Households that cook outdoors want one gas barbecue grill that sears on one side while food cooks slowly on the other, works after dark, and rolls to where it is needed. The product is a free-standing grill on a wheeled cart, with side shelves and a closed cabinet for the gas cylinder. Some buyers build the cooking head into a masonry counter, so the same head must fit there.

It stands outside all year in rain and salt air, and nobody will repaint it. Grease must be easy to remove. Leaked gas, which is heavier than air, must escape from the cabinet.

The maker is a sheet-metal fabricator. Large press tools can't be paid back at this volume; small casting dies can.

| Target or limit | Value |
|---|---|
| Yearly volume | 2,000 |
| Factory cost | US$500 or less |
| Cooking area | 0.24 m² or more |
| Cooking height | 850 to 1,050 mm |
| Heat input, LPG at 2.75 kPa | 10 kW or more |
| Size, hood shut, without hose and cord | 1,600 wide x 750 deep x 1,400 mm high |
| Mass without cylinder | 100 kg or less |
| Cylinder to fit | 310 mm across, 455 high, foot 200 across |
| Vents in each side of the cylinder cabinet | 130 cm² or more |
| Load at a shelf's outer edge | 150 N |
| Pot on the grates, 200 mm base | 200 N |
| Hood | lifts with 50 N or less, stays open |
| Counter cut-out, open at the front | 635 wide x 521 mm deep |
| Stability, hood open or shut, with or without cylinder | 15 degree tilt |
| Mains | 127 V |

# The design

**What the brief loads and limits**

1. Three loads size the structure: 150 N at a shelf's edge, a 200 N pot, and the head's weight on the cart's sides. Heat, grease and gas decide the layout.

**One head, two homes**

2. The fire, hood and controls form a head that hangs by its rim. The firebox is 630 x 513 mm, so it passes the 635 x 521 cut-out. Making the cart's sides the firebox walls would save sheet, but would need a second product for counters.

3. The cylinder stands in the cabinet under a partition that shields it from the fire. Hanging it on a side, under a shelf, would free the cabinet but leave the cylinder in the open, and the brief asks for it to be enclosed.

**Metal that needs no paint, used thinly**

4. Nearly all sheet is stainless 304. Painted steel is cheaper to buy, but paint burns near the fire and rusts where it is scratched. The cost aim then sets the gauges: 1 mm for doors, partition and rear panels, 1.2 mm for most of the head, 1.5 mm for the cart's sides, 2 mm for floor and top rail, 3 mm for the castor rails. Doubling the 1 mm pieces would add about 12 kg to an estimated 89 and break the mass limit.

5. Each shelf hangs on two 3 mm angle brackets. At 150 N, an upper bracket screw pulls 75 x 361 / 36 = 752 N, so 3 mm backing plates inside the 1.5 mm side panels spread it.

**Even heat from two zones**

6. Each zone has one burner, a 25.4 mm tube bent into a loop with legs 130 mm apart. A straight tube could be at most 423 mm long inside the firebox and would leave the edges of a 310 mm grate 155 mm from the flame; beside the loop's legs that falls to 94 mm.

7. The jets are 1.28 mm. Flow is 0.87 x 1.29 mm² x √(2 x 2,750 Pa x 1.9 kg/m³) = 0.115 g/s, or 5.7 kW a burner at 50 MJ/kg.

8. A burner is screwed down only at its rear foot. Over the 369 mm to its mouth it grows at most 369 x 18e-6 x 430 = 2.9 mm, and the mouth has 3 mm free on the valve. The 450 °C behind this must be measured; if it is higher, the foot's slot lets the gap be set wider. With the screw out, it slides back 46 mm and lifts out. Its air shutter is set then.

9. Ridged plates cover the burner legs and spread the heat. Grates of 8 mm rod lie above them. A 200 mm pot stands on at least nine bars: 200 / 9 x 439 / 4 / 50.3 = 48 MPa.

**Grease down, air up**

10. The firebox is open below. A closed floor with a drain would hold grease in the fire and shut off the air from beneath. Baffles at 45 degrees shed grease into a tray 624 x 519 mm that slides out at the front. The right baffle also walls off a duct for the gas pipe, which lies 25 mm clear of it.

**A hood without a press tool**

11. The hood is a sheet rolled to one 320 mm radius and welded between two flat ends. A drawn hood would need the large tool that the brief rules out.

12. The hood weighs about 7.4 kg, centred some 250 mm ahead of its pivots; the handle is 456 mm ahead. Lifting takes 73 x 250 / 456 = 40 N. It opens 99 degrees, past its balance, and leans on two stop screws, so it needs no spring.

**Gas and mains kept apart**

13. Floor slots before and behind the cylinder holder drain leaked gas through 125 cm². The 127 V supply is a sealed, double-insulated unit with its own cord, hung outside the rear panel. Only 12 V runs on, to two 10 W lamps and a switch.

**Making, at 2,000 a year**

- Side and rear panels: turret-punched and folded, with one vent shape, 82 x 8 mm.
- Other sheet: laser-cut, and folded with corner reliefs where it isn't flat; firebox, hood and tray are welded.
- Burners and manifold: bent tube, drilled afterwards, with one bend radius in each.
- Grates and rack: sawn rod, resistance-welded where rods cross.
- Bezels: die-cast zinc, plated. Hood handle brackets: gravity-cast aluminium. Both need only small dies.
- Door handle posts: sawn from one aluminium profile, which saves a casting die.
- Gas inlet and pivot bushes: turned.
- Bought: castors, valves, jets, electrodes, regulator and hose, thermometer, lamps, switch, supply, catches, phenolic knobs, ceramic bush, fasteners.

**Assembly**

1. Weld the castor rails under the floor; add castors and cylinder holder.
2. Bolt on sides, top rail, partition and lower rear panel; hang the doors.
3. Weld the firebox, and the lower hood's studs on its rim. Clamp the valves to the manifold, fix them to the control panel and slide this unit in from the front. Test for leaks.
4. Lower the head into the cart, then fit the upper rear panel over the gas inlet, which stands out behind the head.
5. Slide the burners on to the valves; lay in plates and grates.
6. Add lower hood, lamps, rack, hood, shelves and tray. Connect the gas and soap-test.

**Check against the brief**

- Volume: the processes suit 2,000 a year and need no large press tool; machine and welding hours must still be worked out.
- Cost: not costed, so US$500 isn't shown; pieces, purchases and labour must be priced before release. Thin sheet, shared punch shapes and sawn posts serve it.
- Cooking area: met, 2 x 302 x 453 mm = 0.27 m².
- Cooking height: met, 958 mm.
- Heat input: 11.4 kW by calculation; to be tested.
- Size: met, 1,432 x 670 x 1,262 mm with the rear castors turned outward. The open hood reaches about 87 mm behind the rear panel, so the cart can't stand against a wall.
- Mass: estimated at 89 kg; to be weighed.
- Cylinder: met, but only 16 mm stays free above it as its foot passes the holder. It is lifted by the collar's side, not from on top.
- Vents: met, 24 slots give 154 cm² a side below the partition.
- Shelf load: about 100 MPa estimated in the brackets; to be tested.
- Pot load: 48 MPa in the bars; to be tested hot.
- Hood: 40 N by calculation, to be tested; it stays open, met.
- Cut-out: met. The firebox passes with 2.5 mm free at each side, or 1.5 mm where the leads' bush stands 2 mm out at the left. A counter side that reaches down to the bush, 215 mm below the rim, needs a recess for the leads. Six studs welded upright on the rim, with nuts above, hold the lower hood: the points of screws would reach 6 mm below the rim, 324 mm from the middle, and the counter's edge would have to be notched for them. The inlet stands 29 mm behind the box, so the head goes in forward of its place and slides back. It hangs 282 mm below its rim, and a shallower counter front must be cut deeper.
- Tilt: 16 degrees by calculation, too close to 15 on estimated masses to count as met. It must be tested, and the castors set further out if it fails. Castors wholly under the floor would give 13.4 degrees at worst, backward with the hood open and no cylinder. So the castor rails run out past the floor as flat tongues, 76 mm wide and 3 mm thick, which carry the castors 40 mm further out, front and rear. Turned inward, the rear wheels stand 220 mm behind the cart's middle; the centre of mass lies 16 mm behind it and about 690 mm high. (220 - 16) / 690 = 0.296, or 16 degrees. With half of 106 kg on one castor turned outward, a tongue bears 520 N x 27.5 mm / 114 mm³ = 125 MPa, where 304 yields at about 205; shocks in rolling come on top and must be worked out.
- Mains: met; the bought supply takes 100 to 240 V and gives 35 W for 20 W of lamps.
- Searing beside slow cooking: grate heat must be measured with one burner high and one low.
- Rain and salt air: not shown. 304 can pit in salt, and the door strikes' 430 sooner; a salt-spray test must show where better grades are needed.

Two more points need a prototype. Cautious estimates put the knobs at 99 °C, the bezels at 159 °C and the switch leads' hole in the firebox's side at 279 °C; all three must be measured. A metal knob at 99 °C burns the hand, so the knobs are phenolic plastic, which gives up its heat more slowly; but at 99 °C it too burns a hand that holds it. Knobs and a panel that are safe to touch are still missed: they need a second heat shield, whose place, size and air gap have to be worked out. Silicone lasts to about 230 °C, so a ceramic bush lines the leads' hole and the leads through it are mica-insulated. The cast handle brackets have under 0.5 mm of grinding stock at the root, so the first castings must show that the washer seats clean up.

The model below still lacks the second heat shield. It must be drawn before release and the heat measured.

design.py (build123d, millimetres) builds the pieces and their assembly, and ends with product, the parts list, where each made piece names the folder of its shop programs. Its other words: bodies: what moves as one, the first standing still; joins: how the copies of a body hold; joints: a tree, each at 0 in the pose drawn; holds_by: the pair that keeps a setting, or hand, or load; stops: copies that meet at the end of a range; cables: drawn only; order: each copy with the way it comes from, and how far; show: about six seconds of the product at work; comes_out: pulls right out; carries: the load of its use; yearly: how many are made in a year; spec: the ratings, loads, sizes and flows of such a product; turn: leaves its place by turning. Part 1 of 3:

FILE: design.py
"""Two-burner stainless gas grill on a two-door cart."""
from math import acos, asin, atan2, cos, degrees, hypot, radians, sin, sqrt, tan

from build123d import *

# x runs across and y to the rear, both from the cart's middle. Heights in the cart count from
# its lower edge, heights in the head from the top of the firebox's rim.
WIDTH, DEPTH, CART_H, GROUND = 710, 530, 847, 112
SIDE, BACK, FRONT = WIDTH / 2, DEPTH / 2, -296  # FRONT: face of doors, tray and control panel
THIN, SHEET, STOUT, PLATE = 1, 1.2, 1.5, 2  # gauges; every inside bend radius equals its gauge
RELIEF = 2.5  # corner reliefs, in gauges from the outer faces
CLEAR, PILOT, BOLT_HOLE, PIN_HOLE = 4.5, 3.3, 5.5, 6.2  # holes for ST4.2 sheet screws, for M5, and over an M6 weld nut or an M4 stud's flange
# Cut edges are deburred, and welds have beads; neither is drawn
HANDS = (-1, 1)  # left, right
CART, HEAD = Pos(0, 0, GROUND), Pos(0, 0, GROUND + CART_H + SHEET)

# Cart panels
SIDE_FLANGE, SIDE_TOP, PANEL_LIP, CART_SCREW_X = 30, 25, 12, 338
VENT, VENT_PITCH, VENT_BANDS = (82, 8), (120, 29), (156, 410, 696)
BAND_Z, BAND_W, BAND_L, BAND_H, BAND_R = 480, 64, 500, 3, 2  # pressed stiffening band
KEYHOLE_AT, KEYHOLE_PITCH, KEYHOLE_D, KEYHOLE_SLOT = (-134, 611), (52, 62), 13, (18, 7)
FLOOR_TOP, FLOOR_FLANGE, PARTITION_TOP, PARTITION_FLANGE = 24, 21, 560, 21
WALL = STOUT  # the side panels carry the head and the shelves
INSIDE = (WIDTH - 2 * WALL - 1, DEPTH - 2 * WALL)  # floor, partition and rail lie between them
RAIL_BOTTOM, RAIL_FLANGE = 521, 26  # the flange bears the catches' pull, and the cylinder's collar passes under it
LOWER_REAR, UPPER_REAR, REAR_VENT_PITCH = (0, 562), (563, 845), 135
DRAIN, DRAIN_PITCH, DRAIN_Y = (45, 8), (55, 20), 195
INLET_HOLE, HOSE_HOLE, HOSE_Z = 50, 40, 490
REAR_GROMMET, SIDE_GROMMET, GROMMET_HOLE = (-312, 600), (-243, -215), 12
REAR_CLIPS, PARTITION_CLIPS = [(-290, 465), (-290, 720), (-195, 815)], [(-343, 130), (-343, -130)]
CLIP_R, CLIP_ARM, CLIP_T = 4.8, 11.5, 1.6

# Castors and cylinder
CASTOR_X, CASTOR_Y, CASTOR_H, WHEEL_D, WHEEL_W, TRAIL = 250, 250, 100, 75, 25, 30
CASTOR_HOLES, HAT_W, HAT_BRIM, HAT_L, HAT_T = (61.5, 51.5), 90, 18, 505, 3
OUTRIGGER_W, OUTRIGGER_L = 76, 585  # the castor rails' flat ends pass under the doors, their hinge tongues and the rear panel
HOLDER, HOLDER_H, HOLDER_OPENING, SUPPORT_FOOT, CLAMP_Z, CLAMP_L = 250, 26, 210, 28, 15, 60
FOOT_D, CYLINDER_D, CYLINDER_H, OUTLET_Z = 200, 310, 455, 410  # 20 lb LPG cylinder

# Doors
DOOR_H, DOOR_T, DOOR_GAP = 561, 24, 3
DOOR_W = SIDE - DOOR_GAP / 2
PIN_IN, PIN_L, TONGUE_GAP, TONGUE_EYE, TONGUE_ROOT, WASHER_T = 10, 5, 1.5, 8, 270, 2
PIN_X, PIN_Y = SIDE - PIN_IN, FRONT + PIN_IN
PULL_X, PULL_Z, PULL_D, POST_W, POST_OUT, POST_SOCKET = 50, (229, 429), 20, 25, 32, 10
PULL_WALL, POST_HOLE, POST_TAP = 1, 20.2, (11, 15)
CATCH_X, CATCH_Y, CATCH_H, STRIKE_W, STRIKE_FOOT = 160, -261, 13, 44, 20  # the cylinder's collar passes between the catches
STRIKE_L, STRIKE_GAP = 550, 2  # the strike runs the door's height, and its face passes under the top rail

# Shelves
SHELF_W, SHELF_H, SHELF_GAP = 356, 63, 5
HEM = 8
BRACKET_Z, BRACKET_PITCH, BRACKET_HOLES, SHELF_SLOT = 815, 36, (23, 15), 26
BRACKET_T, BRACKET_H, BRACKET_LEGS, BACKING_W = 3, 56, (40, 35), 40

# Firebox, for a counter cut-out of 635 x 521
BOX_X, BOX_FRONT, BOX_BACK, RUNNER_Z, RUNNER_W = 315, -263, 250, -280, 20
WALL_FRONT, WALL_BACK, WALL_BOTTOM, LEDGE_W, LEDGE_Z = -195, 228, -230, 17, -18
BAFFLE_TOP, BAFFLE_X, BAFFLE_TONGUE, DUCT_MOUTH, REAR_FLANGE = -130, 255, 40, (263, -190), (50, -252, -35)
BURNER_RAIL_Z, BURNER_RAIL = -197, (28, 14)
BOX_MID, EAR_Z, EAR_H = (WALL_FRONT + WALL_BACK) / 2, (-78, -237), 24
HEAT_Z, HEAT_W, HEAT_L, HEAT_RIDGE, HEAT_LAND = -103, 300, 417, 35, 30
SHIELD_Y, SHIELD_BOTTOM, SHIELD_NOTCH, BURNER_HOLE = -216, -190, (80, 54), 46  # the hole passes the shutter and its screw
HEAT_SLOT, HEAT_SLOT_PITCH, HEAT_RAIL_NOTCH = (48, 8), 62, 224
GRATE_D, GRATE_BARS, GRATE_PITCH, GRATE_L, GRATE_W = 8, 15, 21, 453, 310

# Control panel and drip tray
DECK_BACK, PANEL_BACK, PANEL_BOTTOM = -218, -266, -253
PANEL_FACE = [(-290, SHEET), (-317, -18), (-317, -50), (FRONT, -68), (FRONT, PANEL_BOTTOM)]
KNOB_X, KNOB_Z, KNOB_OFF, BADGE_PITCH = 152, -168, 14, 47
KNOB_D, KNOB_H, GRIP, GRIP_H = 66, 25, (16, 55), 44
KNOB_WALL, BEZEL_D, BEZEL_H = 2, 46, 9
SWITCH_Y, SWITCH_CUT = -281, (22, 19.2)
FASCIA_TOP, FASCIA_H, FINGER_NOTCH = -256, 26, (150, 12)
TRAY_FRONT, TRAY_W, TRAY_H, TRAY_PLAY = -270, 624, FASCIA_TOP - SHEET - RUNNER_Z, 2

# Gas train
SPINDLE_D, SPINDLE_FLAT, SPINDLE_OUT, VALVE_HOLES = 8, 6.5, 26, 26
KNOB_BORE, KNOB_SOCKET, KNOB_PILOT, KNOB_PILOT_Y = 8.1, SPINDLE_OUT - KNOB_OFF, 6.3, (SPINDLE_FLAT - SPINDLE_D) / 2
HUB, HUB_RIB, GRUB_Z, GRUB_L, GRUB_ACCESS = (12, 11.5), (5.4, 8), 6, 6, 4  # an M3 set screw bears on the spindle's flat
HUB_DRAFT = 1  # of the knob's hub and rib; the spindle's seat has none
VALVE_Y, VALVE_PORT, VALVE_BODY, VALVE_DROP, STRAP_HOLES = FRONT + SHEET, 22, 36, 45, 29
VALVE_COLLAR, VALVE_SPIGOT, VALVE_NOSE, MOUTH_GAP = 55, 13, 75, 3  # a cone leads the burner's mouth on to the spigot; the gap lets it grow when hot
PIPE_D, PIPE_WALL, PIPE_R, PIPE_START, PIPE_X, PIPE_HOLE = 19, 1.5, 40, -200, 290, 6
PIPE_Y, PIPE_Z = VALVE_Y + VALVE_PORT, KNOB_Z - VALVE_DROP
INLET_D, INLET_PITCH, INLET_L, INLET_BORE = 20.955, 1.814, 30, 12  # G1/2
COLLAR_FLATS, COLLAR_L, INLET_SPIGOT, HOSE_ELBOW = 27, 12, (15.8, 4), (22, 40)
INLET_Y, INLET_RELIEF, INLET_LEAD = BOX_BACK - SHEET, (18, 3), 1.5
PIPE_L = INLET_Y - COLLAR_L - PIPE_Y
BURNER_D, BURNER_WALL, BURNER_R, MOUTH_Y, LOOP_Y = 25.4, 1, 65, VALVE_Y + VALVE_COLLAR + MOUTH_GAP, 95
NECK_L, SPLAY, TAIL_L, PORT_D, PORT_FIRST, PORT_PITCH = 62, 44, 40, 2.4, 115, 7.5
SPLAY_L = BURNER_R * (2 * cos(radians(SPLAY)) - 1) / sin(radians(SPLAY))
LEG_L = LOOP_Y - MOUTH_Y - NECK_L - 2 * BURNER_R * sin(radians(SPLAY)) - SPLAY_L * cos(radians(SPLAY))
BURNER_WAY = [(NECK_L, -SPLAY), (SPLAY_L, SPLAY), (LEG_L, 180), (LEG_L, SPLAY), (TAIL_L, 0)]  # feed, bend
AIR_D, AIR_AT, SHUTTER_D, SHUTTER_WALL, SHUTTER_L, SHUTTER_SET = 19, 20, 32, 3, 36, -13
SHUTTER_PLAY = (SHUTTER_D - BURNER_D) / 2 - SHUTTER_WALL  # its screw draws it to one side
SPARK_X, SPARK_L, SPARK_GAP = 36, 84, 4  # the tip stands over a port
FOOT_SCREW, FOOT_SLOT = 28, (13, 6.6)
FOOT_Y = LOOP_Y + BURNER_R - FOOT_SCREW

# Lower hood and warming rack
CHEEK_X, CHEEK_FOOT, CHEEK_NOSE, CHEEK_TOP = 347, 31, (-110, 20), (130, 239)
LOWER_HOOD = [(BACK, 0), (BACK, 142), (217, 235), (193, 250), (193, CHEEK_TOP[1])]
SPIT, SPIT_SLOT, STOP = (23, 63), 14, (243, 63)
RACK_Y, RACK_Z, RACK_SCREW_PITCH = 161, 146, 102
RACK_D, RACK_RODS, RACK_PITCH, RACK_L, RACK_TIE_X, RACK_ARM = 5, 7, 22, 672, 290, 26
LAMP_X, LAMP_Z, LAMP_CUT, SUPPLY_AT, SUPPLY_L, SUPPLY_PITCH = 180, 80, 35.5, (-90, 283), 128, 139
COVER_W, COVER_H, COVER_OUT, COVER_EAR = 420, 56, 38, 28

# Hood
HOOD_R, HOOD_CENTRE, HOOD_ARC, HOOD_FRONT = 320, (45, -18), (20, 108), -259
BUMPER_X, BUMPER_Y, BUMPER_H, HOOD_LIP = 280, -251, 5, 20
HOOD_BOTTOM, HOOD_HEEL, HOOD_TOE, SPIT_NOTCH = SHEET + BUMPER_H, (160, 82), -90, 32
PIVOT, PIVOT_D, PIVOT_L = (137, 102), 8, 10
BUSH_BORE, BUSH_D, BUSH_FLANGE, BUSH_GAP, BUSH_L = 8.1, 11, 16, 5.5, 9.8
DIAL_ANGLE, DIAL_D, DIAL_H, DIAL_HOLE = 30, 82, 12, 10.5
HANDLE_D, HANDLE_Z, HANDLE_OUT, LUG_X = 25, 46, 58, 332
LUG_W, LUG_NOSE, LUG_ROOT = 27, 18, (-36, 20)
LUG_DRAFT = 1.5  # the handle brackets' flanks taper to leave their die
HANDLE_WALL, HANDLE_L, LUG_HOLE, LUG_SCREWS, LUG_TAP = 1.5, 2 * LUG_X, 25.8, (9, -23), (15, 19)
MICA_D, MICA_T = 15, 2  # washers that keep the hood's heat from the handle
LUG_END, LUG_TAPER, LUG_GRUB = 1, 2, 6  # end play, draft and set screw of the handle's seat
HANDLE_PLAY = (LUG_HOLE - HANDLE_D) / 2 + LUG_END * tan(radians(LUG_TAPER))  # the set screws push the tube up by this


def on_hood(angle, along=0):
    """A point on the hood's curve, or so far along its tangent there."""
    a = radians(angle)
    return (HOOD_CENTRE[0] - HOOD_R * cos(a) + along * sin(a), HOOD_CENTRE[1] + HOOD_R * sin(a) + along * cos(a))


HOOD_CREASE = on_hood(HOOD_ARC[0], (HOOD_FRONT - on_hood(HOOD_ARC[0])[0]) / sin(radians(HOOD_ARC[0])))
HOOD_APEX = on_hood(HOOD_ARC[0], HOOD_R * tan(radians(HOOD_ARC[1] - HOOD_ARC[0]) / 2))  # where the end tangents cross
HOOD_EDGE = on_hood(HOOD_ARC[1], 8)


def hood_opening():
    """The angle at which the hood's rear edge meets the stop screws."""
    facing = atan2(HOOD_HEEL[0] - HOOD_EDGE[0], HOOD_EDGE[1] - HOOD_HEEL[1])
    edge = (HOOD_HEEL[0] - PIVOT[0]) * cos(facing) + (HOOD_HEEL[1] - PIVOT[1]) * sin(facing)
    y, z = STOP[0] - PIVOT[0], STOP[1] - PIVOT[1]
    return int(10 * degrees(facing - atan2(z, y) + acos((edge + PIVOT_D / 2) / hypot(y, z)))) / 10


def door_opening():
    """The angle at which a door's face meets the cart's corner."""
    x, y = SIDE - 2 * WALL - PIN_X, 2 * WALL - BACK - PIN_Y
    return int(10 * (180 + degrees(atan2(y, x) - asin((PIN_IN + 2 * WALL) / hypot(x, y))))) / 10


# Seats of screws and fittings: the origin lies under the head, z points out of the work
UP, DOWN, FORE, AFT, LEFT, RIGHT = (0, 0, 1), (0, 0, -1), (0, -1, 0), (0, 1, 0), (-1, 0, 0), (1, 0, 0)
LOW, HIGH = (Align.CENTER, Align.CENTER, Align.MIN), (Align.CENTER, Align.CENTER, Align.MAX)


def seat(frame, x, y, z, out=UP):
    return frame * Plane((x, y, z), x_dir=(0, 1, 0) if out[0] else (1, 0, 0), z_dir=out).location


def pairs(frame, x, places, out):
    """Seats at each (y, z) on the left, and mirrored on the right."""
    return [seat(frame, h * x, y, z, (h * out[0], out[1], out[2])) for h in HANDS for y, z in places]


def behind(seats, depth):
    """Seats for nuts on the far side of the work."""
    return [s * Pos(0, 0, -depth) * Rot(180, 0, 0) for s in seats]


SCREW_DROP = 14  # from a bend down to the screws in its flange
FLOOR_SCREW_Z, PARTITION_SCREW_Z, HOLDER_SCREW_Z = FLOOR_TOP - SCREW_DROP, PARTITION_TOP - SCREW_DROP, FLOOR_TOP + HOLDER_H / 2
LOWER_REAR_SCREW_Z, UPPER_REAR_SCREW_Z, HOLDER_SCREW_Y, SUPPORT_SCREW_Y = 280, (590, 705, 820), 70, 100
PLATE_SCREW_Z, HEAT_SCREW_X, DECK_SCREW_X, RIM_SCREW_Y, CHEEK_STUD_Y = (-50, -243), 285, (80, 240), (-200, -135), (-85, 55, 195)
CLIPS = [*[seat(CART, x, BACK + THIN, z, AFT) for x, z in REAR_CLIPS], *[seat(CART, x, y, PARTITION_TOP) for x, y in PARTITION_CLIPS]]
CLIP_SCREWS = [c * Pos(CLIP_ARM, 0, CLIP_T) for c in CLIPS]
BRACKET_ROWS = [BRACKET_Z + k * BRACKET_PITCH / 2 for k in HANDS]
BRACKET_SCREWS = pairs(CART, SIDE - WALL - BRACKET_T, [(e * (BACK - SHEET - BRACKET_HOLES[1]), z) for e in HANDS for z in BRACKET_ROWS], LEFT)
BOLTS = {  # M5 screws with serrated nuts: seats, and the thickness that they clamp
    "floor front": (pairs(CART, CART_SCREW_X, [(-BACK, FLOOR_SCREW_Z)], FORE), WALL + PLATE),
    "floor rear": (pairs(CART, CART_SCREW_X, [(BACK + THIN, FLOOR_SCREW_Z)], AFT), THIN + WALL + PLATE),
    "rail": (pairs(CART, CART_SCREW_X, [(-BACK, RAIL_BOTTOM + 11)], FORE), WALL + PLATE),
    "partition front": (pairs(CART, CART_SCREW_X, [(-BACK, PARTITION_SCREW_Z)], FORE), WALL + PLATE + THIN),
    "partition rear": (pairs(CART, CART_SCREW_X, [(BACK + THIN, PARTITION_SCREW_Z)], AFT), WALL + 2 * THIN),
    "rear lower": (pairs(CART, CART_SCREW_X, [(BACK + THIN, LOWER_REAR_SCREW_Z)], AFT), THIN + WALL),
    "holder": (pairs(CART, HOLDER / 2 + SHEET, [(e * HOLDER_SCREW_Y, HOLDER_SCREW_Z) for e in HANDS], RIGHT), SHEET + PLATE),
    "support": (pairs(CART, HOLDER / 2 + 20, [(e * SUPPORT_SCREW_Y, FLOOR_TOP + SHEET) for e in HANDS], UP), SHEET + PLATE),
    "Left brackets": (BRACKET_SCREWS[:4], WALL + 2 * BRACKET_T),
    "Right brackets": (BRACKET_SCREWS[4:], WALL + 2 * BRACKET_T),
    "shelf": ([s for e in HANDS for s in pairs(CART, SIDE + BRACKET_HOLES[0], [(e * BACK, z) for z in BRACKET_ROWS], (0, e, 0))], SHEET + BRACKET_T),
    "lower clip": (CLIP_SCREWS[:1], CLIP_T + THIN),
    "upper clips": (CLIP_SCREWS[1:3], CLIP_T + THIN),
    "partition clips": (CLIP_SCREWS[3:], CLIP_T + THIN),
    "lamp cover": (pairs(HEAD, (COVER_W + COVER_EAR) / 2, [(BACK - SHEET, LAMP_Z)], FORE), SHEET + THIN),
}
SCREWS = {  # sheet screws, whose points lie behind panels and brackets
    "rear upper": pairs(CART, CART_SCREW_X, [(BACK + THIN, z) for z in UPPER_REAR_SCREW_Z], AFT),
    "rear plate": pairs(HEAD, BOX_X - 12, [(BOX_BACK, z) for z in PLATE_SCREW_Z], AFT),
    "front rail": pairs(HEAD, HEAT_SCREW_X, [(WALL_FRONT + SHEET, HEAT_Z - SCREW_DROP)], AFT),
    "rear rail": pairs(HEAD, HEAT_SCREW_X, [(WALL_BACK - SHEET, HEAT_Z - SCREW_DROP)], FORE),
    "deck": [seat(HEAD, h * x, DECK_BACK - 10, SHEET) for h in HANDS for x in DECK_SCREW_X],
    "panel end": pairs(HEAD, SIDE, [(SWITCH_Y, z) for z in EAR_Z], RIGHT),
    "rim": pairs(HEAD, SIDE - 15, [(y, 0) for y in RIM_SCREW_Y], UP),
    "rack": pairs(HEAD, CHEEK_X, [(RACK_Y + h * RACK_SCREW_PITCH / 2, RACK_Z) for h in HANDS], RIGHT),
}
SIDES = {h: CART * Pos(h * SIDE, 0, 0) for h in HANDS}
BOX_SIDES = {h: HEAD * Pos(h * BOX_X, 0, 0) for h in HANDS}
CHEEKS = {h: HEAD * Pos(h * CHEEK_X, 0, 0) for h in HANDS}
PANEL_ENDS = {h: HEAD * Pos(h * (SIDE - SHEET / 2), 0, 0) for h in HANDS}
DOORS = {h: seat(CART, h * (SIDE - DOOR_W / 2), FRONT, DOOR_H / 2, FORE) for h in HANDS}
FLOOR, PARTITION, HOLDER_TOP = (CART * Pos(0, 0, z) for z in (FLOOR_TOP, PARTITION_TOP, FLOOR_TOP + HOLDER_H))
RAIL, REAR, REAR_PLATE = CART * Pos(0, WALL - BACK, RAIL_BOTTOM), CART * Pos(0, BACK, 0), HEAD * Pos(0, BOX_BACK, 0)
SUPPORTS = [CART * Rot(0, 0, a) * Pos(HOLDER / 2, 0, FLOOR_TOP) for a in (0, 180)]
HEAT_RAILS = [HEAD * Pos(0, WALL_FRONT, HEAT_Z), HEAD * Pos(0, WALL_BACK, HEAT_Z) * Rot(0, 0, 180)]
RACK_BRACKETS = [HEAD * Pos(h * (CHEEK_X - PLATE), RACK_Y, RACK_Z) * Rot(0, 0, 90 - 90 * h) for h in HANDS]
BRACKETS = [CART * Rot(0, 0, a) * Pos(SIDE, e * (BACK - SHEET), BRACKET_Z) * Rot(90 - 90 * e, 0, 0) for a in (180, 0) for e in HANDS]
BACKINGS = [seat(CART, h * (SIDE - WALL), e * (BACK - 2 * WALL - BACKING_W / 2), BRACKET_Z, (-h, 0, 0)) * Rot(0, 0, 90 - 90 * e) for h in HANDS for e in HANDS]
LAMP_COVER, BURNER_SEAT = HEAD * Pos(0, BACK, LAMP_Z), HEAD * Pos(0, FOOT_Y, BURNER_RAIL_Z)
FOOT_SCREWS = pairs(BURNER_SEAT, KNOB_X, [(0, SHEET)], UP)
POST_SCREWS = pairs(CART, PULL_X, [(FRONT + THIN, z) for z in PULL_Z], AFT)
TOP_PINS = pairs(CART, PIN_X, [(PIN_Y, DOOR_H)], UP)
BOTTOM_PINS = pairs(CART, PIN_X, [(PIN_Y, 0)], DOWN)
CATCHES = [CART * Pos(h * CATCH_X, CATCH_Y, RAIL_BOTTOM) * Rot(0, 180, 0) for h in HANDS]
CATCH_SCREWS = [c * Pos(x, 7.4, 3) for c in CATCHES for x in (-17.5, 17.5)]
CASTORS = [Pos(h * CASTOR_X, e * CASTOR_Y, CASTOR_H) * Rot(0, 0, 90) for e in HANDS for h in HANDS]
CASTOR_SCREWS = [c * p * Pos(0, 0, -2.5) * Rot(180, 0, 0) for c in CASTORS for p in GridLocations(*CASTOR_HOLES, 2, 2)]
CLAMP = seat(CART, 0, -HOLDER / 2, FLOOR_TOP + CLAMP_Z, FORE)
VALVES = pairs(HEAD, KNOB_X, [(VALVE_Y, KNOB_Z)], FORE)
SPINDLES = [v * Rot(0, 0, 180) for v in VALVES]  # flats down
GRUB_SCREWS = [seat(s, 0, SPINDLE_FLAT - SPINDLE_D / 2 + GRUB_L, KNOB_OFF + GRUB_Z, AFT) for s in SPINDLES]
BEZEL_SCREWS = [v * Pos(h * VALVE_HOLES / 2, 0, SHEET + KNOB_WALL) for v in VALVES for h in HANDS]
STRAP_SCREWS = [v * Pos(0, -VALVE_DROP - 12, h * STRAP_HOLES / 2 - VALVE_PORT) * Rot(90, 0, 0) for v in VALVES for h in HANDS]
BURNERS = pairs(HEAD, KNOB_X, [(MOUTH_Y, KNOB_Z)], UP)
SHUTTER_SCREWS = [b * Pos(BURNER_D / 2 + 6, AIR_AT + SHUTTER_SET, 0) * Rot(0, 90, 0) for b in BURNERS]
ELECTRODES = [seat(HEAD, h * KNOB_X + SPARK_X, WALL_FRONT, KNOB_Z + BURNER_D / 2 + SPARK_GAP + 0.75, AFT) for h in HANDS]
INLET, SWITCH = seat(HEAD, PIPE_X, INLET_Y, PIPE_Z, AFT), seat(HEAD, -SIDE, SWITCH_Y, KNOB_Z, LEFT)
BUMPERS = pairs(HEAD, BUMPER_X, [(BUMPER_Y, SHEET)], UP)
STUDS = pairs(HEAD, CHEEK_X - 23, [(y, 0) for y in CHEEK_STUD_Y], UP)  # on the rim: screws would reach down into a counter's edge
PIVOTS, STOPS = (pairs(HEAD, CHEEK_X, [place], RIGHT) for place in (PIVOT, STOP))
LAMPS = pairs(HEAD, LAMP_X, [(BACK - SHEET, LAMP_Z)], FORE)

LUGS = pairs(HEAD, LUG_X, [(HOOD_FRONT - MICA_T, HANDLE_Z)], FORE)
LUG_BOLTS = [lug * Pos(0, y, -MICA_T - SHEET) * Rot(180, 0, 0) for lug in LUGS for y in LUG_SCREWS]
LUG_GRUBS = [seat(lug, -h * LUG_GRUB, HANDLE_PLAY - HANDLE_D / 2 - GRUB_L, HANDLE_OUT, FORE) for h, lug in zip(HANDS, LUGS)]
DIAL = Pos(0, *on_hood(DIAL_ANGLE)) * Rot(90 - DIAL_ANGLE, 0, 0)
GROMMETS = [seat(CART, REAR_GROMMET[0], BACK + THIN, REAR_GROMMET[1], AFT), seat(HEAD, -BOX_X, *SIDE_GROMMET, LEFT)]
HOSE_GROMMET = seat(CART, PIPE_X, BACK + THIN, HOSE_Z, AFT)
SUPPLY_SCREWS = [seat(CART, SUPPLY_AT[0] + h * SUPPLY_PITCH / 2, BACK + THIN + 3, SUPPLY_AT[1], AFT) for h in HANDS]

# Sheet-metal features

def fold(plane, points, t, start, end=None, radii=None):
    """Sheet that lies to the left of a path and is bent at its corners; start alone is a length about the plane."""
    path = [Vector(p) for p in points]
    lefts = [(b - a).normalized().rotate(Axis.Z, 90) for a, b in zip(path, path[1:])]
    middle = [p + (m + n) * (t / 2 / (1 + m.dot(n))) for p, m, n in zip(path, lefts[:1] + lefts, lefts + lefts[-1:])]
    start, end = (-start / 2, start / 2) if end is None else (start, end)
    with BuildPart() as sheet:
        with BuildSketch(plane.offset(start)):
            with BuildLine():
                FilletPolyline(middle, radius=radii or 1.5 * t)
            trace(line_width=t)
        extrude(amount=end - start, dir=plane.z_dir)
    return sheet.part


def pan(length, width, depth, t):
    """A panel, its outer face on z = 0, with four flanges turned down that meet at the corners."""
    with BuildPart() as part:
        for turn, a, b in ((0, length, width), (90, width, length)):
            with Locations(Rot(0, 0, turn)):
                add(fold(Plane.YZ, [(b / 2, -depth), (b / 2, 0), (-b / 2, 0), (-b / 2, -depth)], t, a - 2 * RELIEF * t))
                with Locations(*[(0, h * (b - t) / 2, -depth) for h in HANDS]):
                    Box(a - 2 * t - 0.4, t, depth - RELIEF * t, align=LOW)
    return part.part


def pierce(seats, d, origin, reach=8):
    """Holes under these seats, in the piece that stands at origin."""
    with Locations(*[origin.inverse() * s for s in seats]):
        Cylinder(d / 2, 2 * reach, mode=Mode.SUBTRACT)


def screwed(origin, clear=(), pilot=()):
    """Clearance and pilot holes for these groups of sheet screws."""
    for groups, d in ((clear, CLEAR), (pilot, PILOT)):
        for group in groups:
            pierce(SCREWS[group], d, origin)


def bolted(origin, *groups):
    pierce([s for group in groups for s in BOLTS[group][0]], BOLT_HOLE, origin)


def hinge_tongues(z, way, end):
    """Two tongues that fold forward from a web on y = 0, over (way 1) or under (-1) the doors; their roots reach out to end."""
    pin_y, rim = PIN_Y + BACK - WALL, PIN_X + TONGUE_EYE
    path = [(PLATE, z - way * 12), (PLATE, z), (-8, z)]
    with BuildPart() as tongues:
        add(fold(Plane.YZ, path[::way], PLATE, TONGUE_ROOT, end))
        with BuildSketch(Plane.XY.offset(z)):
            Polygon((TONGUE_ROOT, -8), (TONGUE_ROOT + 20, pin_y - TONGUE_EYE), (PIN_X, pin_y - TONGUE_EYE), (rim, pin_y), (rim, -8), align=None)
            with Locations((PIN_X, pin_y)):
                Circle(TONGUE_EYE)
                Circle(PIVOT_D / 2 + 0.15, mode=Mode.SUBTRACT)
        extrude(amount=PLATE, dir=(0, 0, -way))
        mirror(about=Plane.YZ)
    return tongues.part


def hem(length, t):
    """An open hem along x that turns toward -y, under a flange whose outer face is y = 0 and whose edge is z = 0."""
    with BuildPart() as part:
        with BuildSketch(Plane.YZ):
            with Locations((-2 * t, 0)):
                Circle(2 * t)
                Circle(t, mode=Mode.SUBTRACT)
            Rectangle(10 * t, 2 * t, align=(Align.CENTER, Align.MIN), mode=Mode.SUBTRACT)
            with Locations((-4 * t, 0)):
                Rectangle(t, HEM, align=Align.MIN)
        extrude(amount=length / 2, both=True)
    return part.part


def handed(hand):
    """Turns the right-hand piece that is being built into the left-hand one."""
    if hand < 0:
        mirror(about=Plane.YZ, mode=Mode.REPLACE)


def tube(d, wall, length):
    """A length of tube, or of rod without a wall, along x."""
    with BuildPart() as part:
        with BuildSketch(Plane.YZ):
            Circle(d / 2)
            if wall:
                Circle(d / 2 - wall, mode=Mode.SUBTRACT)
        extrude(amount=length / 2, both=True)
    return part.part


def turned(*profile):
    """A round body about z from (radius, z) points."""
    with BuildPart() as part:
        with BuildSketch(Plane.XZ):
            Polygon(*profile, align=None)
        revolve(axis=Axis.Z)
    return part.part


def tapped_m5(thread, drill):
    """A blind M5 hole that rises from z = 0."""
    return turned((0, 0), (2.5, 0), (2.5, thread), (2.1, thread), (2.1, drill), (0, drill + 1.26))


# Cart

def make_floor():
    with BuildPart() as floor:
        add(pan(*INSIDE, FLOOR_FLANGE, PLATE))
        with Locations((0, WALL - BACK, -FLOOR_TOP)):
            add(hinge_tongues(-WASHER_T - PLATE, -1, INSIDE[0] / 2 - RELIEF * PLATE))
        with BuildSketch():
            with GridLocations(*DRAIN_PITCH, 3, 6):  # airs the cylinder's foot
                SlotOverall(*DRAIN)
            with Locations((0, -DRAIN_Y), (0, DRAIN_Y)), GridLocations(*DRAIN_PITCH, 6, 3):  # leaked gas drains before and behind the holder
                SlotOverall(*DRAIN)
        extrude(amount=-PLATE, mode=Mode.SUBTRACT)
        bolted(FLOOR, "floor front", "floor rear", "support")
    return floor.part


def make_castor_rail():
    high, x = GROUND + FLOOR_TOP - PLATE - CASTOR_H - HAT_T, HAT_W / 2
    with BuildPart() as rail:
        add(fold(Plane.XZ, [(-x - HAT_BRIM, high), (-x, high), (-x, 0), (x, 0), (x, high), (x + HAT_BRIM, high)], HAT_T, HAT_L))
        with BuildSketch():  # outriggers, front and rear
            RectangleRounded(OUTRIGGER_W, OUTRIGGER_L, 10)
        extrude(amount=HAT_T)
        pierce(CASTOR_SCREWS, 8.7, Pos(CASTOR_X, 0, CASTOR_H))  # M6 clinch nuts
    return rail.part


def make_side_panel(hand):
    with BuildPart() as panel:
        add(fold(Plane.XY, [(-SIDE_FLANGE, -BACK), (0, -BACK), (0, BACK), (-SIDE_FLANGE, BACK)], WALL, 0, CART_H - RELIEF * WALL))
        add(fold(Plane.XZ, [(0, CART_H - 10), (0, CART_H), (-SIDE_TOP, CART_H)], WALL, DEPTH - 2 * RELIEF * WALL))
        with BuildSketch(Plane.YZ):
            with Locations(*[(0, z) for z in VENT_BANDS]), GridLocations(*VENT_PITCH, 4, 3):
                SlotOverall(*VENT)
            with Locations(KEYHOLE_AT), GridLocations(*KEYHOLE_PITCH, 2, 2):  # for an accessory bracket
                with Locations((0, 4)):
                    Circle(KEYHOLE_D / 2)
                with Locations((0, -2)):
                    SlotOverall(*KEYHOLE_SLOT, rotation=90)
        extrude(amount=-WALL, mode=Mode.SUBTRACT)
        for face, mode in ((-WALL, Mode.ADD), (0, Mode.SUBTRACT)):  # the band is pressed inward
            with BuildSketch(Plane.YZ.offset(face).reverse()):
                with Locations((0, -BAND_Z)):
                    RectangleRounded(BAND_L, BAND_W, BAND_R + BAND_H)
            extrude(amount=BAND_H, taper=45, mode=mode)
        handed(hand)
        screwed(SIDES[hand], pilot=["rear upper", "rim"])
        bolted(SIDES[hand], "floor front", "floor rear", "rail", "partition front", "partition rear", "rear lower", "Left brackets", "Right brackets")
    return panel.part


def rear_panel(bottom, top, vent_bands, vent_rows):
    with BuildPart() as panel:
        add(fold(Plane.YZ, [(THIN - PANEL_LIP, bottom), (THIN, bottom), (THIN, top), (THIN - PANEL_LIP, top)], THIN, WIDTH - 2 * SIDE_FLANGE - 10))
        with Locations((0, THIN / 2, (bottom + top) / 2)):
            Box(WIDTH - 4 * THIN, THIN, top - bottom - 2 * RELIEF * THIN)
        with BuildSketch(Plane.XZ):
            with Locations(*[(0, z) for z in vent_bands]), GridLocations(REAR_VENT_PITCH, VENT_PITCH[1], 4, vent_rows):
                SlotOverall(*VENT)
        extrude(amount=-THIN, mode=Mode.SUBTRACT)
    return panel.part


def make_lower_rear_panel():
    with BuildPart() as panel:
        add(rear_panel(*LOWER_REAR, VENT_BANDS[:2], 3))
        bolted(REAR, "floor rear", "partition rear", "rear lower", "lower clip")
        pierce(SUPPLY_SCREWS, CLEAR, REAR)
        pierce([HOSE_GROMMET], HOSE_HOLE, REAR)
    return panel.part


def make_upper_rear_panel():
    with BuildPart() as panel:
        add(rear_panel(*UPPER_REAR, VENT_BANDS[2:], 2))
        screwed(REAR, ["rear upper"])
        bolted(REAR, "upper clips")
        pierce([INLET], INLET_HOLE, REAR, 20)
        pierce(GROMMETS[:1], GROMMET_HOLE, REAR)
    return panel.part


def make_top_rail():
    top = DOOR_H + TONGUE_GAP + PLATE - RAIL_BOTTOM
    with BuildPart() as rail:
        add(fold(Plane.YZ, [(0, top - RELIEF * PLATE), (0, 0), (RAIL_FLANGE, 0)], PLATE, INSIDE[0] - 2))
        add(hinge_tongues(top, 1, SIDE - SIDE_FLANGE - 2))
        bolted(RAIL, "rail", "partition front")
        pierce(CATCH_SCREWS, 2.3, RAIL)
    return rail.part


def make_partition():
    with BuildPart() as partition:
        with Locations((0, PLATE / 2, 0)):  # its front lies behind the rail
            add(pan(INSIDE[0], INSIDE[1] - PLATE, PARTITION_FLANGE, THIN))
        bolted(PARTITION, "partition front", "partition rear", "partition clips")
    return partition.part


def make_cylinder_holder():
    with BuildPart() as holder:
        add(pan(HOLDER, HOLDER, HOLDER_H - 2, PLATE))
        with Locations((0, (FOOT_D - HOLDER_OPENING) / 2)):  # the clamp screw pushes the foot against the rear edge
            Hole(HOLDER_OPENING / 2)
        bolted(HOLDER_TOP, "holder")
        pierce([CLAMP], PIN_HOLE, HOLDER_TOP)
    return holder.part


def make_holder_support():
    with BuildPart() as support:
        add(fold(Plane.XZ, [(10, HOLDER_H), (0, HOLDER_H), (0, 0), (SUPPORT_FOOT, 0)], SHEET, HOLDER - 20))
        bolted(SUPPORTS[0], "holder", "support")
    return support.part


def make_door(hand):
    with BuildPart() as door:
        add(pan(DOOR_W, DOOR_H, DOOR_T, THIN))
        pierce(TOP_PINS + BOTTOM_PINS, PIN_HOLE, DOORS[hand])
        pierce(POST_SCREWS, BOLT_HOLE, DOORS[hand])
    return door.part


def make_door_strike():
    """A hat, spot-welded every 60 down both feet: it closes a tube with the door, which the catch's pull would otherwise twist."""
    half = [(STRIKE_W / 2 + STRIKE_FOOT, FRONT + THIN + STOUT - CATCH_Y), (STRIKE_W / 2, FRONT + THIN + STOUT - CATCH_Y), (STRIKE_W / 2, 0)]
    with BuildPart() as strike:
        add(fold(Plane.XY, half + [(-x, y) for x, y in half[::-1]], STOUT, STRIKE_L))
        with BuildSketch(Plane.YZ):  # both ends step down to the door's depth, clear of top rail and floor
            with GridLocations(0, DOOR_H, 1, 2):
                RectangleRounded(2 * (CATCH_Y - FRONT - DOOR_T), 2 * (DOOR_H - RAIL_BOTTOM + STRIKE_GAP), STOUT)
        extrude(amount=STRIKE_W, both=True, mode=Mode.SUBTRACT)
    return strike.part


def make_door_post():
    with BuildPart() as post:
        with BuildSketch():
            Circle(POST_W / 2)
            Rectangle(POST_W, POST_OUT, align=(Align.CENTER, Align.MIN))
        extrude(amount=POST_W / 2, both=True)
        with Locations((0, 0, POST_W / 2)):
            add(turned((0, 0), (POST_HOLE / 2, 0), (POST_HOLE / 2, -POST_SOCKET), (0, -POST_SOCKET - 0.3 * POST_HOLE)), mode=Mode.SUBTRACT)
        with Locations(Location((0, POST_OUT, 0), (90, 0, 0))):
            add(tapped_m5(*POST_TAP), mode=Mode.SUBTRACT)
    return post.part


def make_door_bar():
    return tube(PULL_D, PULL_WALL, PULL_Z[1] - PULL_Z[0] - POST_W + 2 * POST_SOCKET)


def make_shelf():
    low, high = (z - CART_H - SHEET for z in BRACKET_ROWS)
    apron, side_hem = SHELF_H - 2 * SHEET, SHELF_W - BRACKET_LEGS[0] - 8
    with BuildPart() as shelf:
        with Locations((SHELF_W / 2, 0, 0)):
            add(pan(SHELF_W, DEPTH, apron, SHEET))
        with Locations(*[Location((BRACKET_LEGS[0] + side_hem / 2, h * BACK, -apron), (0, 0, 90 - 90 * h)) for h in HANDS]):  # hems, where hands pull the cart
            add(hem(side_hem, SHEET))
        with Locations(Location((SHELF_W, 0, -apron), (0, 0, -90))):
            add(hem(DEPTH - 2 * (SHELF_H + 20), SHEET))  # ends clear of the brake's punch
        with Locations(*[(0, h * (BACK - SHEET - 25), 0) for h in HANDS]):  # room for the brackets
            Box(2 * RELIEF * SHEET, 50, SHELF_H, align=HIGH, mode=Mode.SUBTRACT)
        with BuildSketch(Plane.XZ):  # slot and hole are closed, so that the shelf bears a lift as well as a load
            with Locations((BRACKET_HOLES[0] - SHELF_GAP, high + (BOLT_HOLE - SHELF_SLOT) / 2)):
                SlotOverall(SHELF_SLOT, BOLT_HOLE, rotation=90)
            with Locations((BRACKET_HOLES[0] - SHELF_GAP, low)):
                Circle(BOLT_HOLE / 2)
        extrude(amount=BACK, both=True, mode=Mode.SUBTRACT)
    return shelf.part


def make_shelf_bracket():
    with BuildPart() as bracket:
        add(fold(Plane.XY, [(BRACKET_LEGS[0], 0), (0, 0), (0, -BRACKET_LEGS[1])], BRACKET_T, BRACKET_H))
        bolted(BRACKETS[-1], "Right brackets", "shelf")
    return bracket.part


def make_backing_plate():
    """Carries the pull of a shelf bracket's screws into the side panel's folded corner."""
    with BuildPart() as plate:
        with BuildSketch():
            RectangleRounded(BACKING_W, BRACKET_H, BRACKET_T)
        extrude(amount=BRACKET_T)
        pierce(BRACKET_SCREWS[-2:], BOLT_HOLE, BACKINGS[-1])
    return plate.part


# Firebox: open below, so that air comes up and grease falls straight into the tray

def firebox_wall(path):
    """A wall with a ledge for the grates; its lower corners leave the ducts behind the baffles open."""
    with BuildPart() as wall:
        add(fold(Plane.YZ, path, SHEET, 2 * (BOX_X - SHEET)))
        with BuildSketch(Plane.XZ):
            with Locations(*[(h * BOX_X, WALL_BOTTOM) for h in HANDS]):
                RectangleRounded(2 * (BOX_X - DUCT_MOUTH[0]), 2 * (DUCT_MOUTH[1] - WALL_BOTTOM), 5)
        extrude(amount=BACK, both=True, mode=Mode.SUBTRACT)
    return wall.part


def make_firebox_front():
    step = WALL_FRONT - LEDGE_W
    with BuildPart() as front:
        add(firebox_wall([(WALL_FRONT, WALL_BOTTOM), (WALL_FRONT, LEDGE_Z), (step, LEDGE_Z), (step, 0), (DECK_BACK - 18, 0)]))
        pierce(pairs(HEAD, KNOB_X, [(WALL_FRONT, KNOB_Z)], FORE), BURNER_HOLE, HEAD)
        pierce(ELECTRODES, 8.3, HEAD)
        screwed(HEAD, pilot=["front rail", "deck"])
    return front.part


def make_firebox_back():
    step = WALL_BACK + LEDGE_W
    with BuildPart() as back:
        add(firebox_wall([(BACK, 0), (step, 0), (step, LEDGE_Z), (WALL_BACK, LEDGE_Z), (WALL_BACK, WALL_BOTTOM)]))
        screwed(HEAD, pilot=["rear rail"])
    return back.part


def make_grease_baffle(hand):
    """Sheds grease inward at 45 degrees and walls the gas pipe off from the fire; its foot keeps the drawn tray from tipping."""
    side, foot = BOX_X - SHEET, RUNNER_Z + TRAY_H + TRAY_PLAY + SHEET
    with BuildPart() as baffle:
        add(fold(Plane.XZ, [(side, foot), (BAFFLE_X, foot), (BAFFLE_X, BAFFLE_TOP - side + BAFFLE_X), (side, BAFFLE_TOP)], SHEET, -WALL_BACK, -WALL_FRONT))
        with Locations((side, WALL_FRONT, foot)):  # the foot runs on to the runner's front end
            Box(BAFFLE_TONGUE, WALL_FRONT - BOX_FRONT, SHEET, align=Align.MAX)
        handed(hand)
    return baffle.part


def make_burner_rail():
    y, leg = BURNER_RAIL[0] / 2, BURNER_RAIL[1]
    with BuildPart() as rail:
        add(fold(Plane.YZ, [(y, -leg), (y, 0), (-y, 0), (-y, -leg)], SHEET, 2 * (BAFFLE_X - SHEET)))
        pierce(FOOT_SCREWS, PIN_HOLE, BURNER_SEAT)
    return rail.part


def make_heat_shield():
    with BuildPart() as shield:
        add(fold(Plane.YZ, [(SHIELD_Y, SHIELD_BOTTOM), (SHIELD_Y, -SHEET), (DECK_BACK - 18, -SHEET)], SHEET, 2 * BOX_X - 16))
        with BuildSketch(Plane.XZ.offset(-SHIELD_Y)):  # room for the shutters and the electrodes
            with Locations(*[(h * KNOB_X + SPARK_X / 3, SHIELD_BOTTOM) for h in HANDS]):
                RectangleRounded(SHIELD_NOTCH[0], 2 * SHIELD_NOTCH[1], 10)
        extrude(amount=SHEET, mode=Mode.SUBTRACT)
        pierce(SCREWS["deck"], BOLT_HOLE, HEAD)
    return shield.part

def make_firebox_side(hand):
    rim, runner, end = SIDE - BOX_X, RUNNER_Z - SHEET, INLET_Y - RELIEF * SHEET
    with BuildPart() as side:
        add(fold(Plane.XZ, [(-RUNNER_W, runner), (0, runner), (0, -SHEET), (rim, -SHEET)], SHEET, -end, -BOX_FRONT))
        with Locations((rim, BACK, 0)):  # the rim runs on to the cart's rear
            Box(rim - 2, BACK - end, SHEET, align=Align.MAX)
        add(fold(Plane.XY, [(0, end - 5), (0, INLET_Y), (-REAR_FLANGE[0], INLET_Y)], SHEET, *REAR_FLANGE[1:]))
        for z in EAR_Z:  # ears for the control panel's ends
            add(fold(Plane.XY.offset(z), [(rim - SHEET, FRONT + 4), (rim - SHEET, PANEL_BACK), (0, PANEL_BACK), (0, BOX_FRONT + 5)], SHEET, EAR_H))
        handed(hand)
        screwed(BOX_SIDES[hand], ["rim"], ["rear plate", "panel end"])
        pierce(GROMMETS[1:], GROMMET_HOLE, BOX_SIDES[hand])
        if hand > 0:  # holds the inlet's hexagon against the spanner on the hose nut
            with BuildSketch(Plane.XZ.offset(-INLET_Y)):
                with Locations((PIPE_X - BOX_X, PIPE_Z)):
                    RegularPolygon(COLLAR_FLATS / 2 + 0.2, 6, major_radius=False)
            extrude(amount=SHEET, mode=Mode.SUBTRACT)
    return side.part


def make_rear_plate():
    with BuildPart() as plate:
        with BuildSketch(Plane.XZ):
            with Locations((0, (RUNNER_Z + LEDGE_Z) / 2)):
                RectangleRounded(2 * BOX_X - 6, LEDGE_Z - RUNNER_Z - 1, 3)
                with GridLocations(*VENT_PITCH, 4, 4):
                    SlotOverall(*VENT, mode=Mode.SUBTRACT)
        extrude(amount=SHEET)
        screwed(REAR_PLATE, ["rear plate"])
        pierce([INLET], 21.5, REAR_PLATE)
    return plate.part


def make_heat_rail():
    with BuildPart() as rail:
        add(fold(Plane.YZ, [(16, 0), (0, 0), (0, -24)], SHEET, 2 * BOX_X - 16))
        with GridLocations(2 * KNOB_X, 0, 2, 1):  # the burners lift out here
            Box(HEAT_RAIL_NOTCH, 40, 2 * RELIEF * SHEET, mode=Mode.SUBTRACT)
        screwed(HEAT_RAILS[0], ["front rail"])
    return rail.part

def make_heat_plate():
    half = [(HEAT_LAND / 2, 0), (BURNER_R, HEAT_RIDGE), (HEAT_W / 2 - HEAT_LAND, 0), (HEAT_W / 2, 0)]  # a ridge over each leg of the burner
    with BuildPart() as plate:
        add(fold(Plane.XZ, [(-x, z) for x, z in half[::-1]] + half, SHEET, HEAT_L))
        with BuildSketch():
            with GridLocations(HEAT_W - HEAT_LAND, HEAT_SLOT_PITCH, 2, 6):
                SlotOverall(*HEAT_SLOT, rotation=90)
            with GridLocations(0, HEAT_SLOT_PITCH, 1, 3):  # the valley drains inside the burner's loop
                SlotOverall(*HEAT_SLOT, rotation=90)
        extrude(amount=SHEET, mode=Mode.SUBTRACT)
    return plate.part


def make_grate_bar():
    return tube(GRATE_D, 0, GRATE_L)


def make_grate_tie():
    return tube(GRATE_D, 0, GRATE_W)


# Gas train

def burner_path():
    """The burner's centre line, from its mouth."""
    with BuildLine() as path:
        point, heading = Vector(), Vector(0, 1)
        for feed, bend in BURNER_WAY:
            point = Line(point, point + heading * feed) @ 1
            if bend:
                arc = JernArc(point, heading, BURNER_R, bend)
                point, heading = arc @ 1, arc % 1
    return path.wire()


def burner_ports():
    path = burner_path()
    return [path @ ((PORT_FIRST + k * PORT_PITCH) / path.length) for k in range(int((path.length - PORT_FIRST) / PORT_PITCH))]


def make_burner():
    with BuildPart() as burner:
        with BuildSketch(Plane.XZ):
            Circle(BURNER_D / 2)
            Circle(BURNER_D / 2 - BURNER_WALL, mode=Mode.SUBTRACT)
        sweep(path=burner_path())
        with Locations(*burner_ports()):
            Cylinder(PORT_D / 2, BURNER_D, align=LOW, mode=Mode.SUBTRACT)
        with Locations((0, AIR_AT)):
            Hole(AIR_D / 2)
    return burner.part


def end_cap(d, t):
    with BuildPart() as cap:
        Cylinder(d / 2, t, align=LOW)
    return cap.part


def make_burner_cap():
    return end_cap(BURNER_D, SHEET)


def make_manifold_cap():
    return end_cap(PIPE_D, STOUT)


def make_burner_foot():
    high = KNOB_Z - BURNER_D / 2 - BURNER_RAIL_Z - SHEET
    with BuildPart() as foot:
        add(fold(Plane.YZ, [(-BURNER_RAIL[0] / 2, 0), (FOOT_SCREW - 12, 0), (FOOT_SCREW - 12, high), (FOOT_SCREW + 10, high)], SHEET, 24))
        with BuildSketch():  # takes up what the burner's length strays
            SlotOverall(*FOOT_SLOT, rotation=90)
        extrude(amount=SHEET, mode=Mode.SUBTRACT)
    return foot.part


def make_air_shutter():
    with BuildPart() as shutter:
        add(tube(SHUTTER_D, SHUTTER_WALL, SHUTTER_L))
        Hole(AIR_D / 2)
        with Locations((SHUTTER_SET, 0)):
            Cylinder(1.5, SHUTTER_D, rotation=(90, 0, 0), align=LOW, mode=Mode.SUBTRACT)  # tapped M3
    return shutter.part


def make_manifold():
    with BuildPart() as manifold:
        with BuildLine():
            FilletPolyline((PIPE_START, 0), (PIPE_X, 0), (PIPE_X, PIPE_L), radius=PIPE_R)
        with BuildSketch(Plane.YZ.offset(PIPE_START)):
            Circle(PIPE_D / 2)
            Circle(PIPE_D / 2 - PIPE_WALL, mode=Mode.SUBTRACT)
        sweep()
        with GridLocations(2 * KNOB_X, 0, 2, 1):
            Cylinder(PIPE_HOLE / 2, PIPE_D, align=LOW, mode=Mode.SUBTRACT)
    return manifold.part


def make_gas_inlet():
    """G1/2 male (ISO 228), sealing on its end face; its spigot centres it in the manifold for welding."""
    thread, neck, run_out = INLET_D / 2, INLET_RELIEF[0] / 2, INLET_RELIEF[1]
    with BuildPart() as inlet:
        with BuildSketch():
            RegularPolygon(COLLAR_FLATS / 2, 6, major_radius=False)
        extrude(amount=-COLLAR_L)
        add(turned((0, 0), (neck, 0), (neck, run_out), (thread, run_out), (thread, INLET_L - INLET_LEAD), (thread - INLET_LEAD, INLET_L), (0, INLET_L)))
        with Locations((0, 0, -COLLAR_L)):
            Cylinder(INLET_SPIGOT[0] / 2, INLET_SPIGOT[1], align=HIGH)
        Hole(INLET_BORE / 2)
    return inlet.part


# Control panel and tray

def make_control_panel():
    with BuildPart() as panel:
        add(fold(Plane.YZ, [(DECK_BACK, SHEET), *PANEL_FACE, (FRONT + 24, PANEL_BOTTOM)], SHEET, WIDTH - 2 * SHEET))
        pierce(VALVES, SPINDLE_D + 4, HEAD)
        pierce(BEZEL_SCREWS, CLEAR, HEAD)
        pierce(pairs(HEAD, BADGE_PITCH / 2, [(FRONT, KNOB_Z)], FORE), 6, HEAD)
        pierce(BUMPERS, 6, HEAD)
        screwed(HEAD, ["deck"])
    return panel.part


def make_panel_end(hand):
    with BuildPart() as end:
        with BuildSketch(Plane.YZ) as outline:
            Polygon((PANEL_BACK, SHEET), *PANEL_FACE, (PANEL_BACK, PANEL_BOTTOM), align=None)
            fillet(outline.vertices(), 2 * SHEET)
            if hand < 0:
                with Locations((SWITCH_Y, KNOB_Z)):
                    Rectangle(*SWITCH_CUT, mode=Mode.SUBTRACT)
        extrude(amount=SHEET / 2, both=True)
        screwed(PANEL_ENDS[hand], ["panel end"])
    return end.part


def knob_form(inset=0):
    """The knob's outside, or the hollow that lies inset from it."""
    with BuildPart() as form:
        with BuildSketch():
            Circle(KNOB_D / 2 - inset)
        extrude(amount=KNOB_H - inset, taper=3)
        fillet(form.edges().group_by(Axis.Z)[-1], 3 - inset)
        with BuildSketch(Plane.XY.offset(KNOB_H - inset)):
            RectangleRounded(GRIP[0] - 2 * inset, GRIP[1] - 2 * inset, 5 - inset)
        extrude(amount=GRIP_H - KNOB_H, taper=3)
        fillet(form.edges().group_by(Axis.Z)[-1], 3 - inset)
    return form.part


def spindle_section(d=SPINDLE_D):
    with BuildSketch() as section:
        Circle(d / 2)
        with Locations((0, SPINDLE_FLAT - SPINDLE_D + d / 2)):
            Rectangle(d, d, align=(Align.CENTER, Align.MIN), mode=Mode.SUBTRACT)
    return section.sketch


def make_knob():
    with BuildPart() as knob:
        add(knob_form())
        add(knob_form(KNOB_WALL), mode=Mode.SUBTRACT)
        with BuildSketch():  # hub
            with Locations((0, KNOB_PILOT_Y)):
                RectangleRounded(*HUB, 1)
        extrude(amount=GRIP_H - KNOB_WALL, taper=-HUB_DRAFT)
        with BuildSketch():  # rib for the set screw
            RectangleRounded(*HUB_RIB, 1, align=(Align.CENTER, Align.MIN))
        extrude(amount=GRIP_H - KNOB_WALL, taper=-HUB_DRAFT)
        with Locations((0, KNOB_PILOT_Y)):
            Cone(2.9, 2.2, GRIP_H - 2 * KNOB_WALL, align=LOW, mode=Mode.SUBTRACT)
            add(turned((0, 0), (KNOB_PILOT / 2, 0), (KNOB_PILOT / 2, KNOB_SOCKET + 3), (0, KNOB_SOCKET + 3 + 0.3 * KNOB_PILOT)), mode=Mode.SUBTRACT)
        # The seat of the valve's D spindle, the set screw's thread, and the hole for its key
        extrude(spindle_section(KNOB_BORE), amount=KNOB_SOCKET, mode=Mode.SUBTRACT)
        for d, start in ((3, 0), (GRUB_ACCESS, 2 * HUB_RIB[1])):
            with Locations(seat(Pos(), 0, start, GRUB_Z, AFT)):
                Cylinder(d / 2, KNOB_D / 2, align=LOW, mode=Mode.SUBTRACT)
    return knob.part


def bezel_form(inset=0):
    with BuildPart() as form:
        with BuildSketch():
            Circle(BEZEL_D / 2 - inset)
        extrude(amount=BEZEL_H - inset, taper=5)
        fillet(form.edges().group_by(Axis.Z)[-1], 1)
    return form.part


def make_bezel():
    with BuildPart() as bezel:
        add(bezel_form())
        add(bezel_form(KNOB_WALL), mode=Mode.SUBTRACT)
        Hole(SPINDLE_D / 2 + 2)
        with GridLocations(VALVE_HOLES, 0, 2, 1):
            Hole(CLEAR / 2)
    return bezel.part


def make_drip_tray():
    x = TRAY_W / 2
    return fold(Plane.XZ, [(-x, TRAY_H), (-x, 0), (x, 0), (x, TRAY_H)], THIN, INLET_Y - TRAY_FRONT - 2 * THIN)


def make_tray_end():
    with BuildPart() as end:
        with BuildSketch(Plane.XZ) as outline:
            Rectangle(TRAY_W, TRAY_H, align=(Align.CENTER, Align.MIN))
            fillet(outline.vertices().group_by(Axis.Y)[0], 2 * THIN)
        extrude(amount=THIN / 2, both=True)
    return end.part


def make_tray_front():
    deep = TRAY_FRONT - FRONT
    with BuildPart() as front:
        add(fold(Plane.YZ, [(deep + 3, 0), (0, 0), (0, -FASCIA_H)], SHEET, WIDTH - 2 * RELIEF * SHEET))
        add(fold(Plane.XY, [(-SIDE, deep), (-SIDE, 0), (SIDE, 0), (SIDE, deep)], SHEET, -FASCIA_H, -RELIEF * SHEET))
        with BuildSketch(Plane.XZ):
            with Locations((0, -FASCIA_H)):
                RectangleRounded(FINGER_NOTCH[0], 2 * FINGER_NOTCH[1], 8)
        extrude(amount=-SHEET, mode=Mode.SUBTRACT)
    return front.part


# Lower hood, rack and hood

def make_cheek(hand):
    with BuildPart() as cheek:
        with BuildSketch(Plane.YZ):
            Polygon((CHEEK_NOSE[0], 5), (BACK, 5), *LOWER_HOOD[1:], CHEEK_TOP, CHEEK_NOSE, align=None)
            with Locations((SPIT[0], SPIT[1] + 60)):  # rest for a spit
                SlotCenterToCenter(120, SPIT_SLOT, rotation=90, mode=Mode.SUBTRACT)
        extrude(amount=-PLATE)
        add(fold(Plane.XZ, [(-CHEEK_FOOT, 0), (0, 0), (0, 6)], PLATE, 3 - BACK, -CHEEK_NOSE[0]))
        handed(hand)
        screwed(CHEEKS[hand], ["rack"])
        pierce(STUDS + PIVOTS + STOPS, PIN_HOLE, CHEEKS[hand])
    return cheek.part


def make_lower_hood_back():
    with BuildPart() as back:
        add(fold(Plane.YZ, LOWER_HOOD, SHEET, 2 * (CHEEK_X - PLATE)))
        pierce(LAMPS, LAMP_CUT, HEAD)
        bolted(HEAD, "lamp cover")
    return back.part


def make_lamp_cover():
    """Roofs the lamps' terminals and leads, and is open below."""
    x, y, z = COVER_W / 2, COVER_OUT - THIN, COVER_H / 2
    half, relief = [(x, y), (x, 0), (x + COVER_EAR, 0)], (RELIEF - 1) * THIN
    with BuildPart() as cover:
        add(fold(Plane.XY, [(-a, b) for a, b in half[::-1]] + half, THIN, -z, z - relief))
        add(fold(Plane.YZ, [(0, z), (y, z), (y, 0)], THIN, COVER_W - 2 * relief))
        bolted(LAMP_COVER, "lamp cover")
    return cover.part


def make_rack_bracket():
    with BuildPart() as bracket:
        add(fold(Plane.XZ, [(-RACK_ARM, 6), (-RACK_ARM, -14), (0, -14), (0, 9)], SHEET, (RACK_RODS + 0.25) * RACK_PITCH))
        with Locations((-RACK_ARM, 0, 0)), GridLocations(0, RACK_PITCH, 1, RACK_RODS):
            Box(5, RACK_D + 0.5, 10, align=LOW, mode=Mode.SUBTRACT)
        screwed(RACK_BRACKETS[1], pilot=["rack"])
    return bracket.part


def make_rack_rod():
    return tube(RACK_D, 0, RACK_L)


def make_rack_tie():
    return tube(RACK_D, 0, (RACK_RODS - 1) * RACK_PITCH + 10)


def make_hood_skin():
    path = [HOOD_EDGE, HOOD_APEX, HOOD_CREASE, (HOOD_FRONT, HOOD_BOTTOM), (HOOD_FRONT + HOOD_LIP, HOOD_BOTTOM)]
    with BuildPart() as skin:
        add(fold(Plane.YZ, path, SHEET, WIDTH - 2 * STOUT, radii=[HOOD_R - SHEET / 2, 1.5 * SHEET, 1.5 * SHEET]))
        pierce(LUG_BOLTS, BOLT_HOLE, HEAD)
        pierce([HEAD * DIAL], DIAL_HOLE, HEAD)
    return skin.part
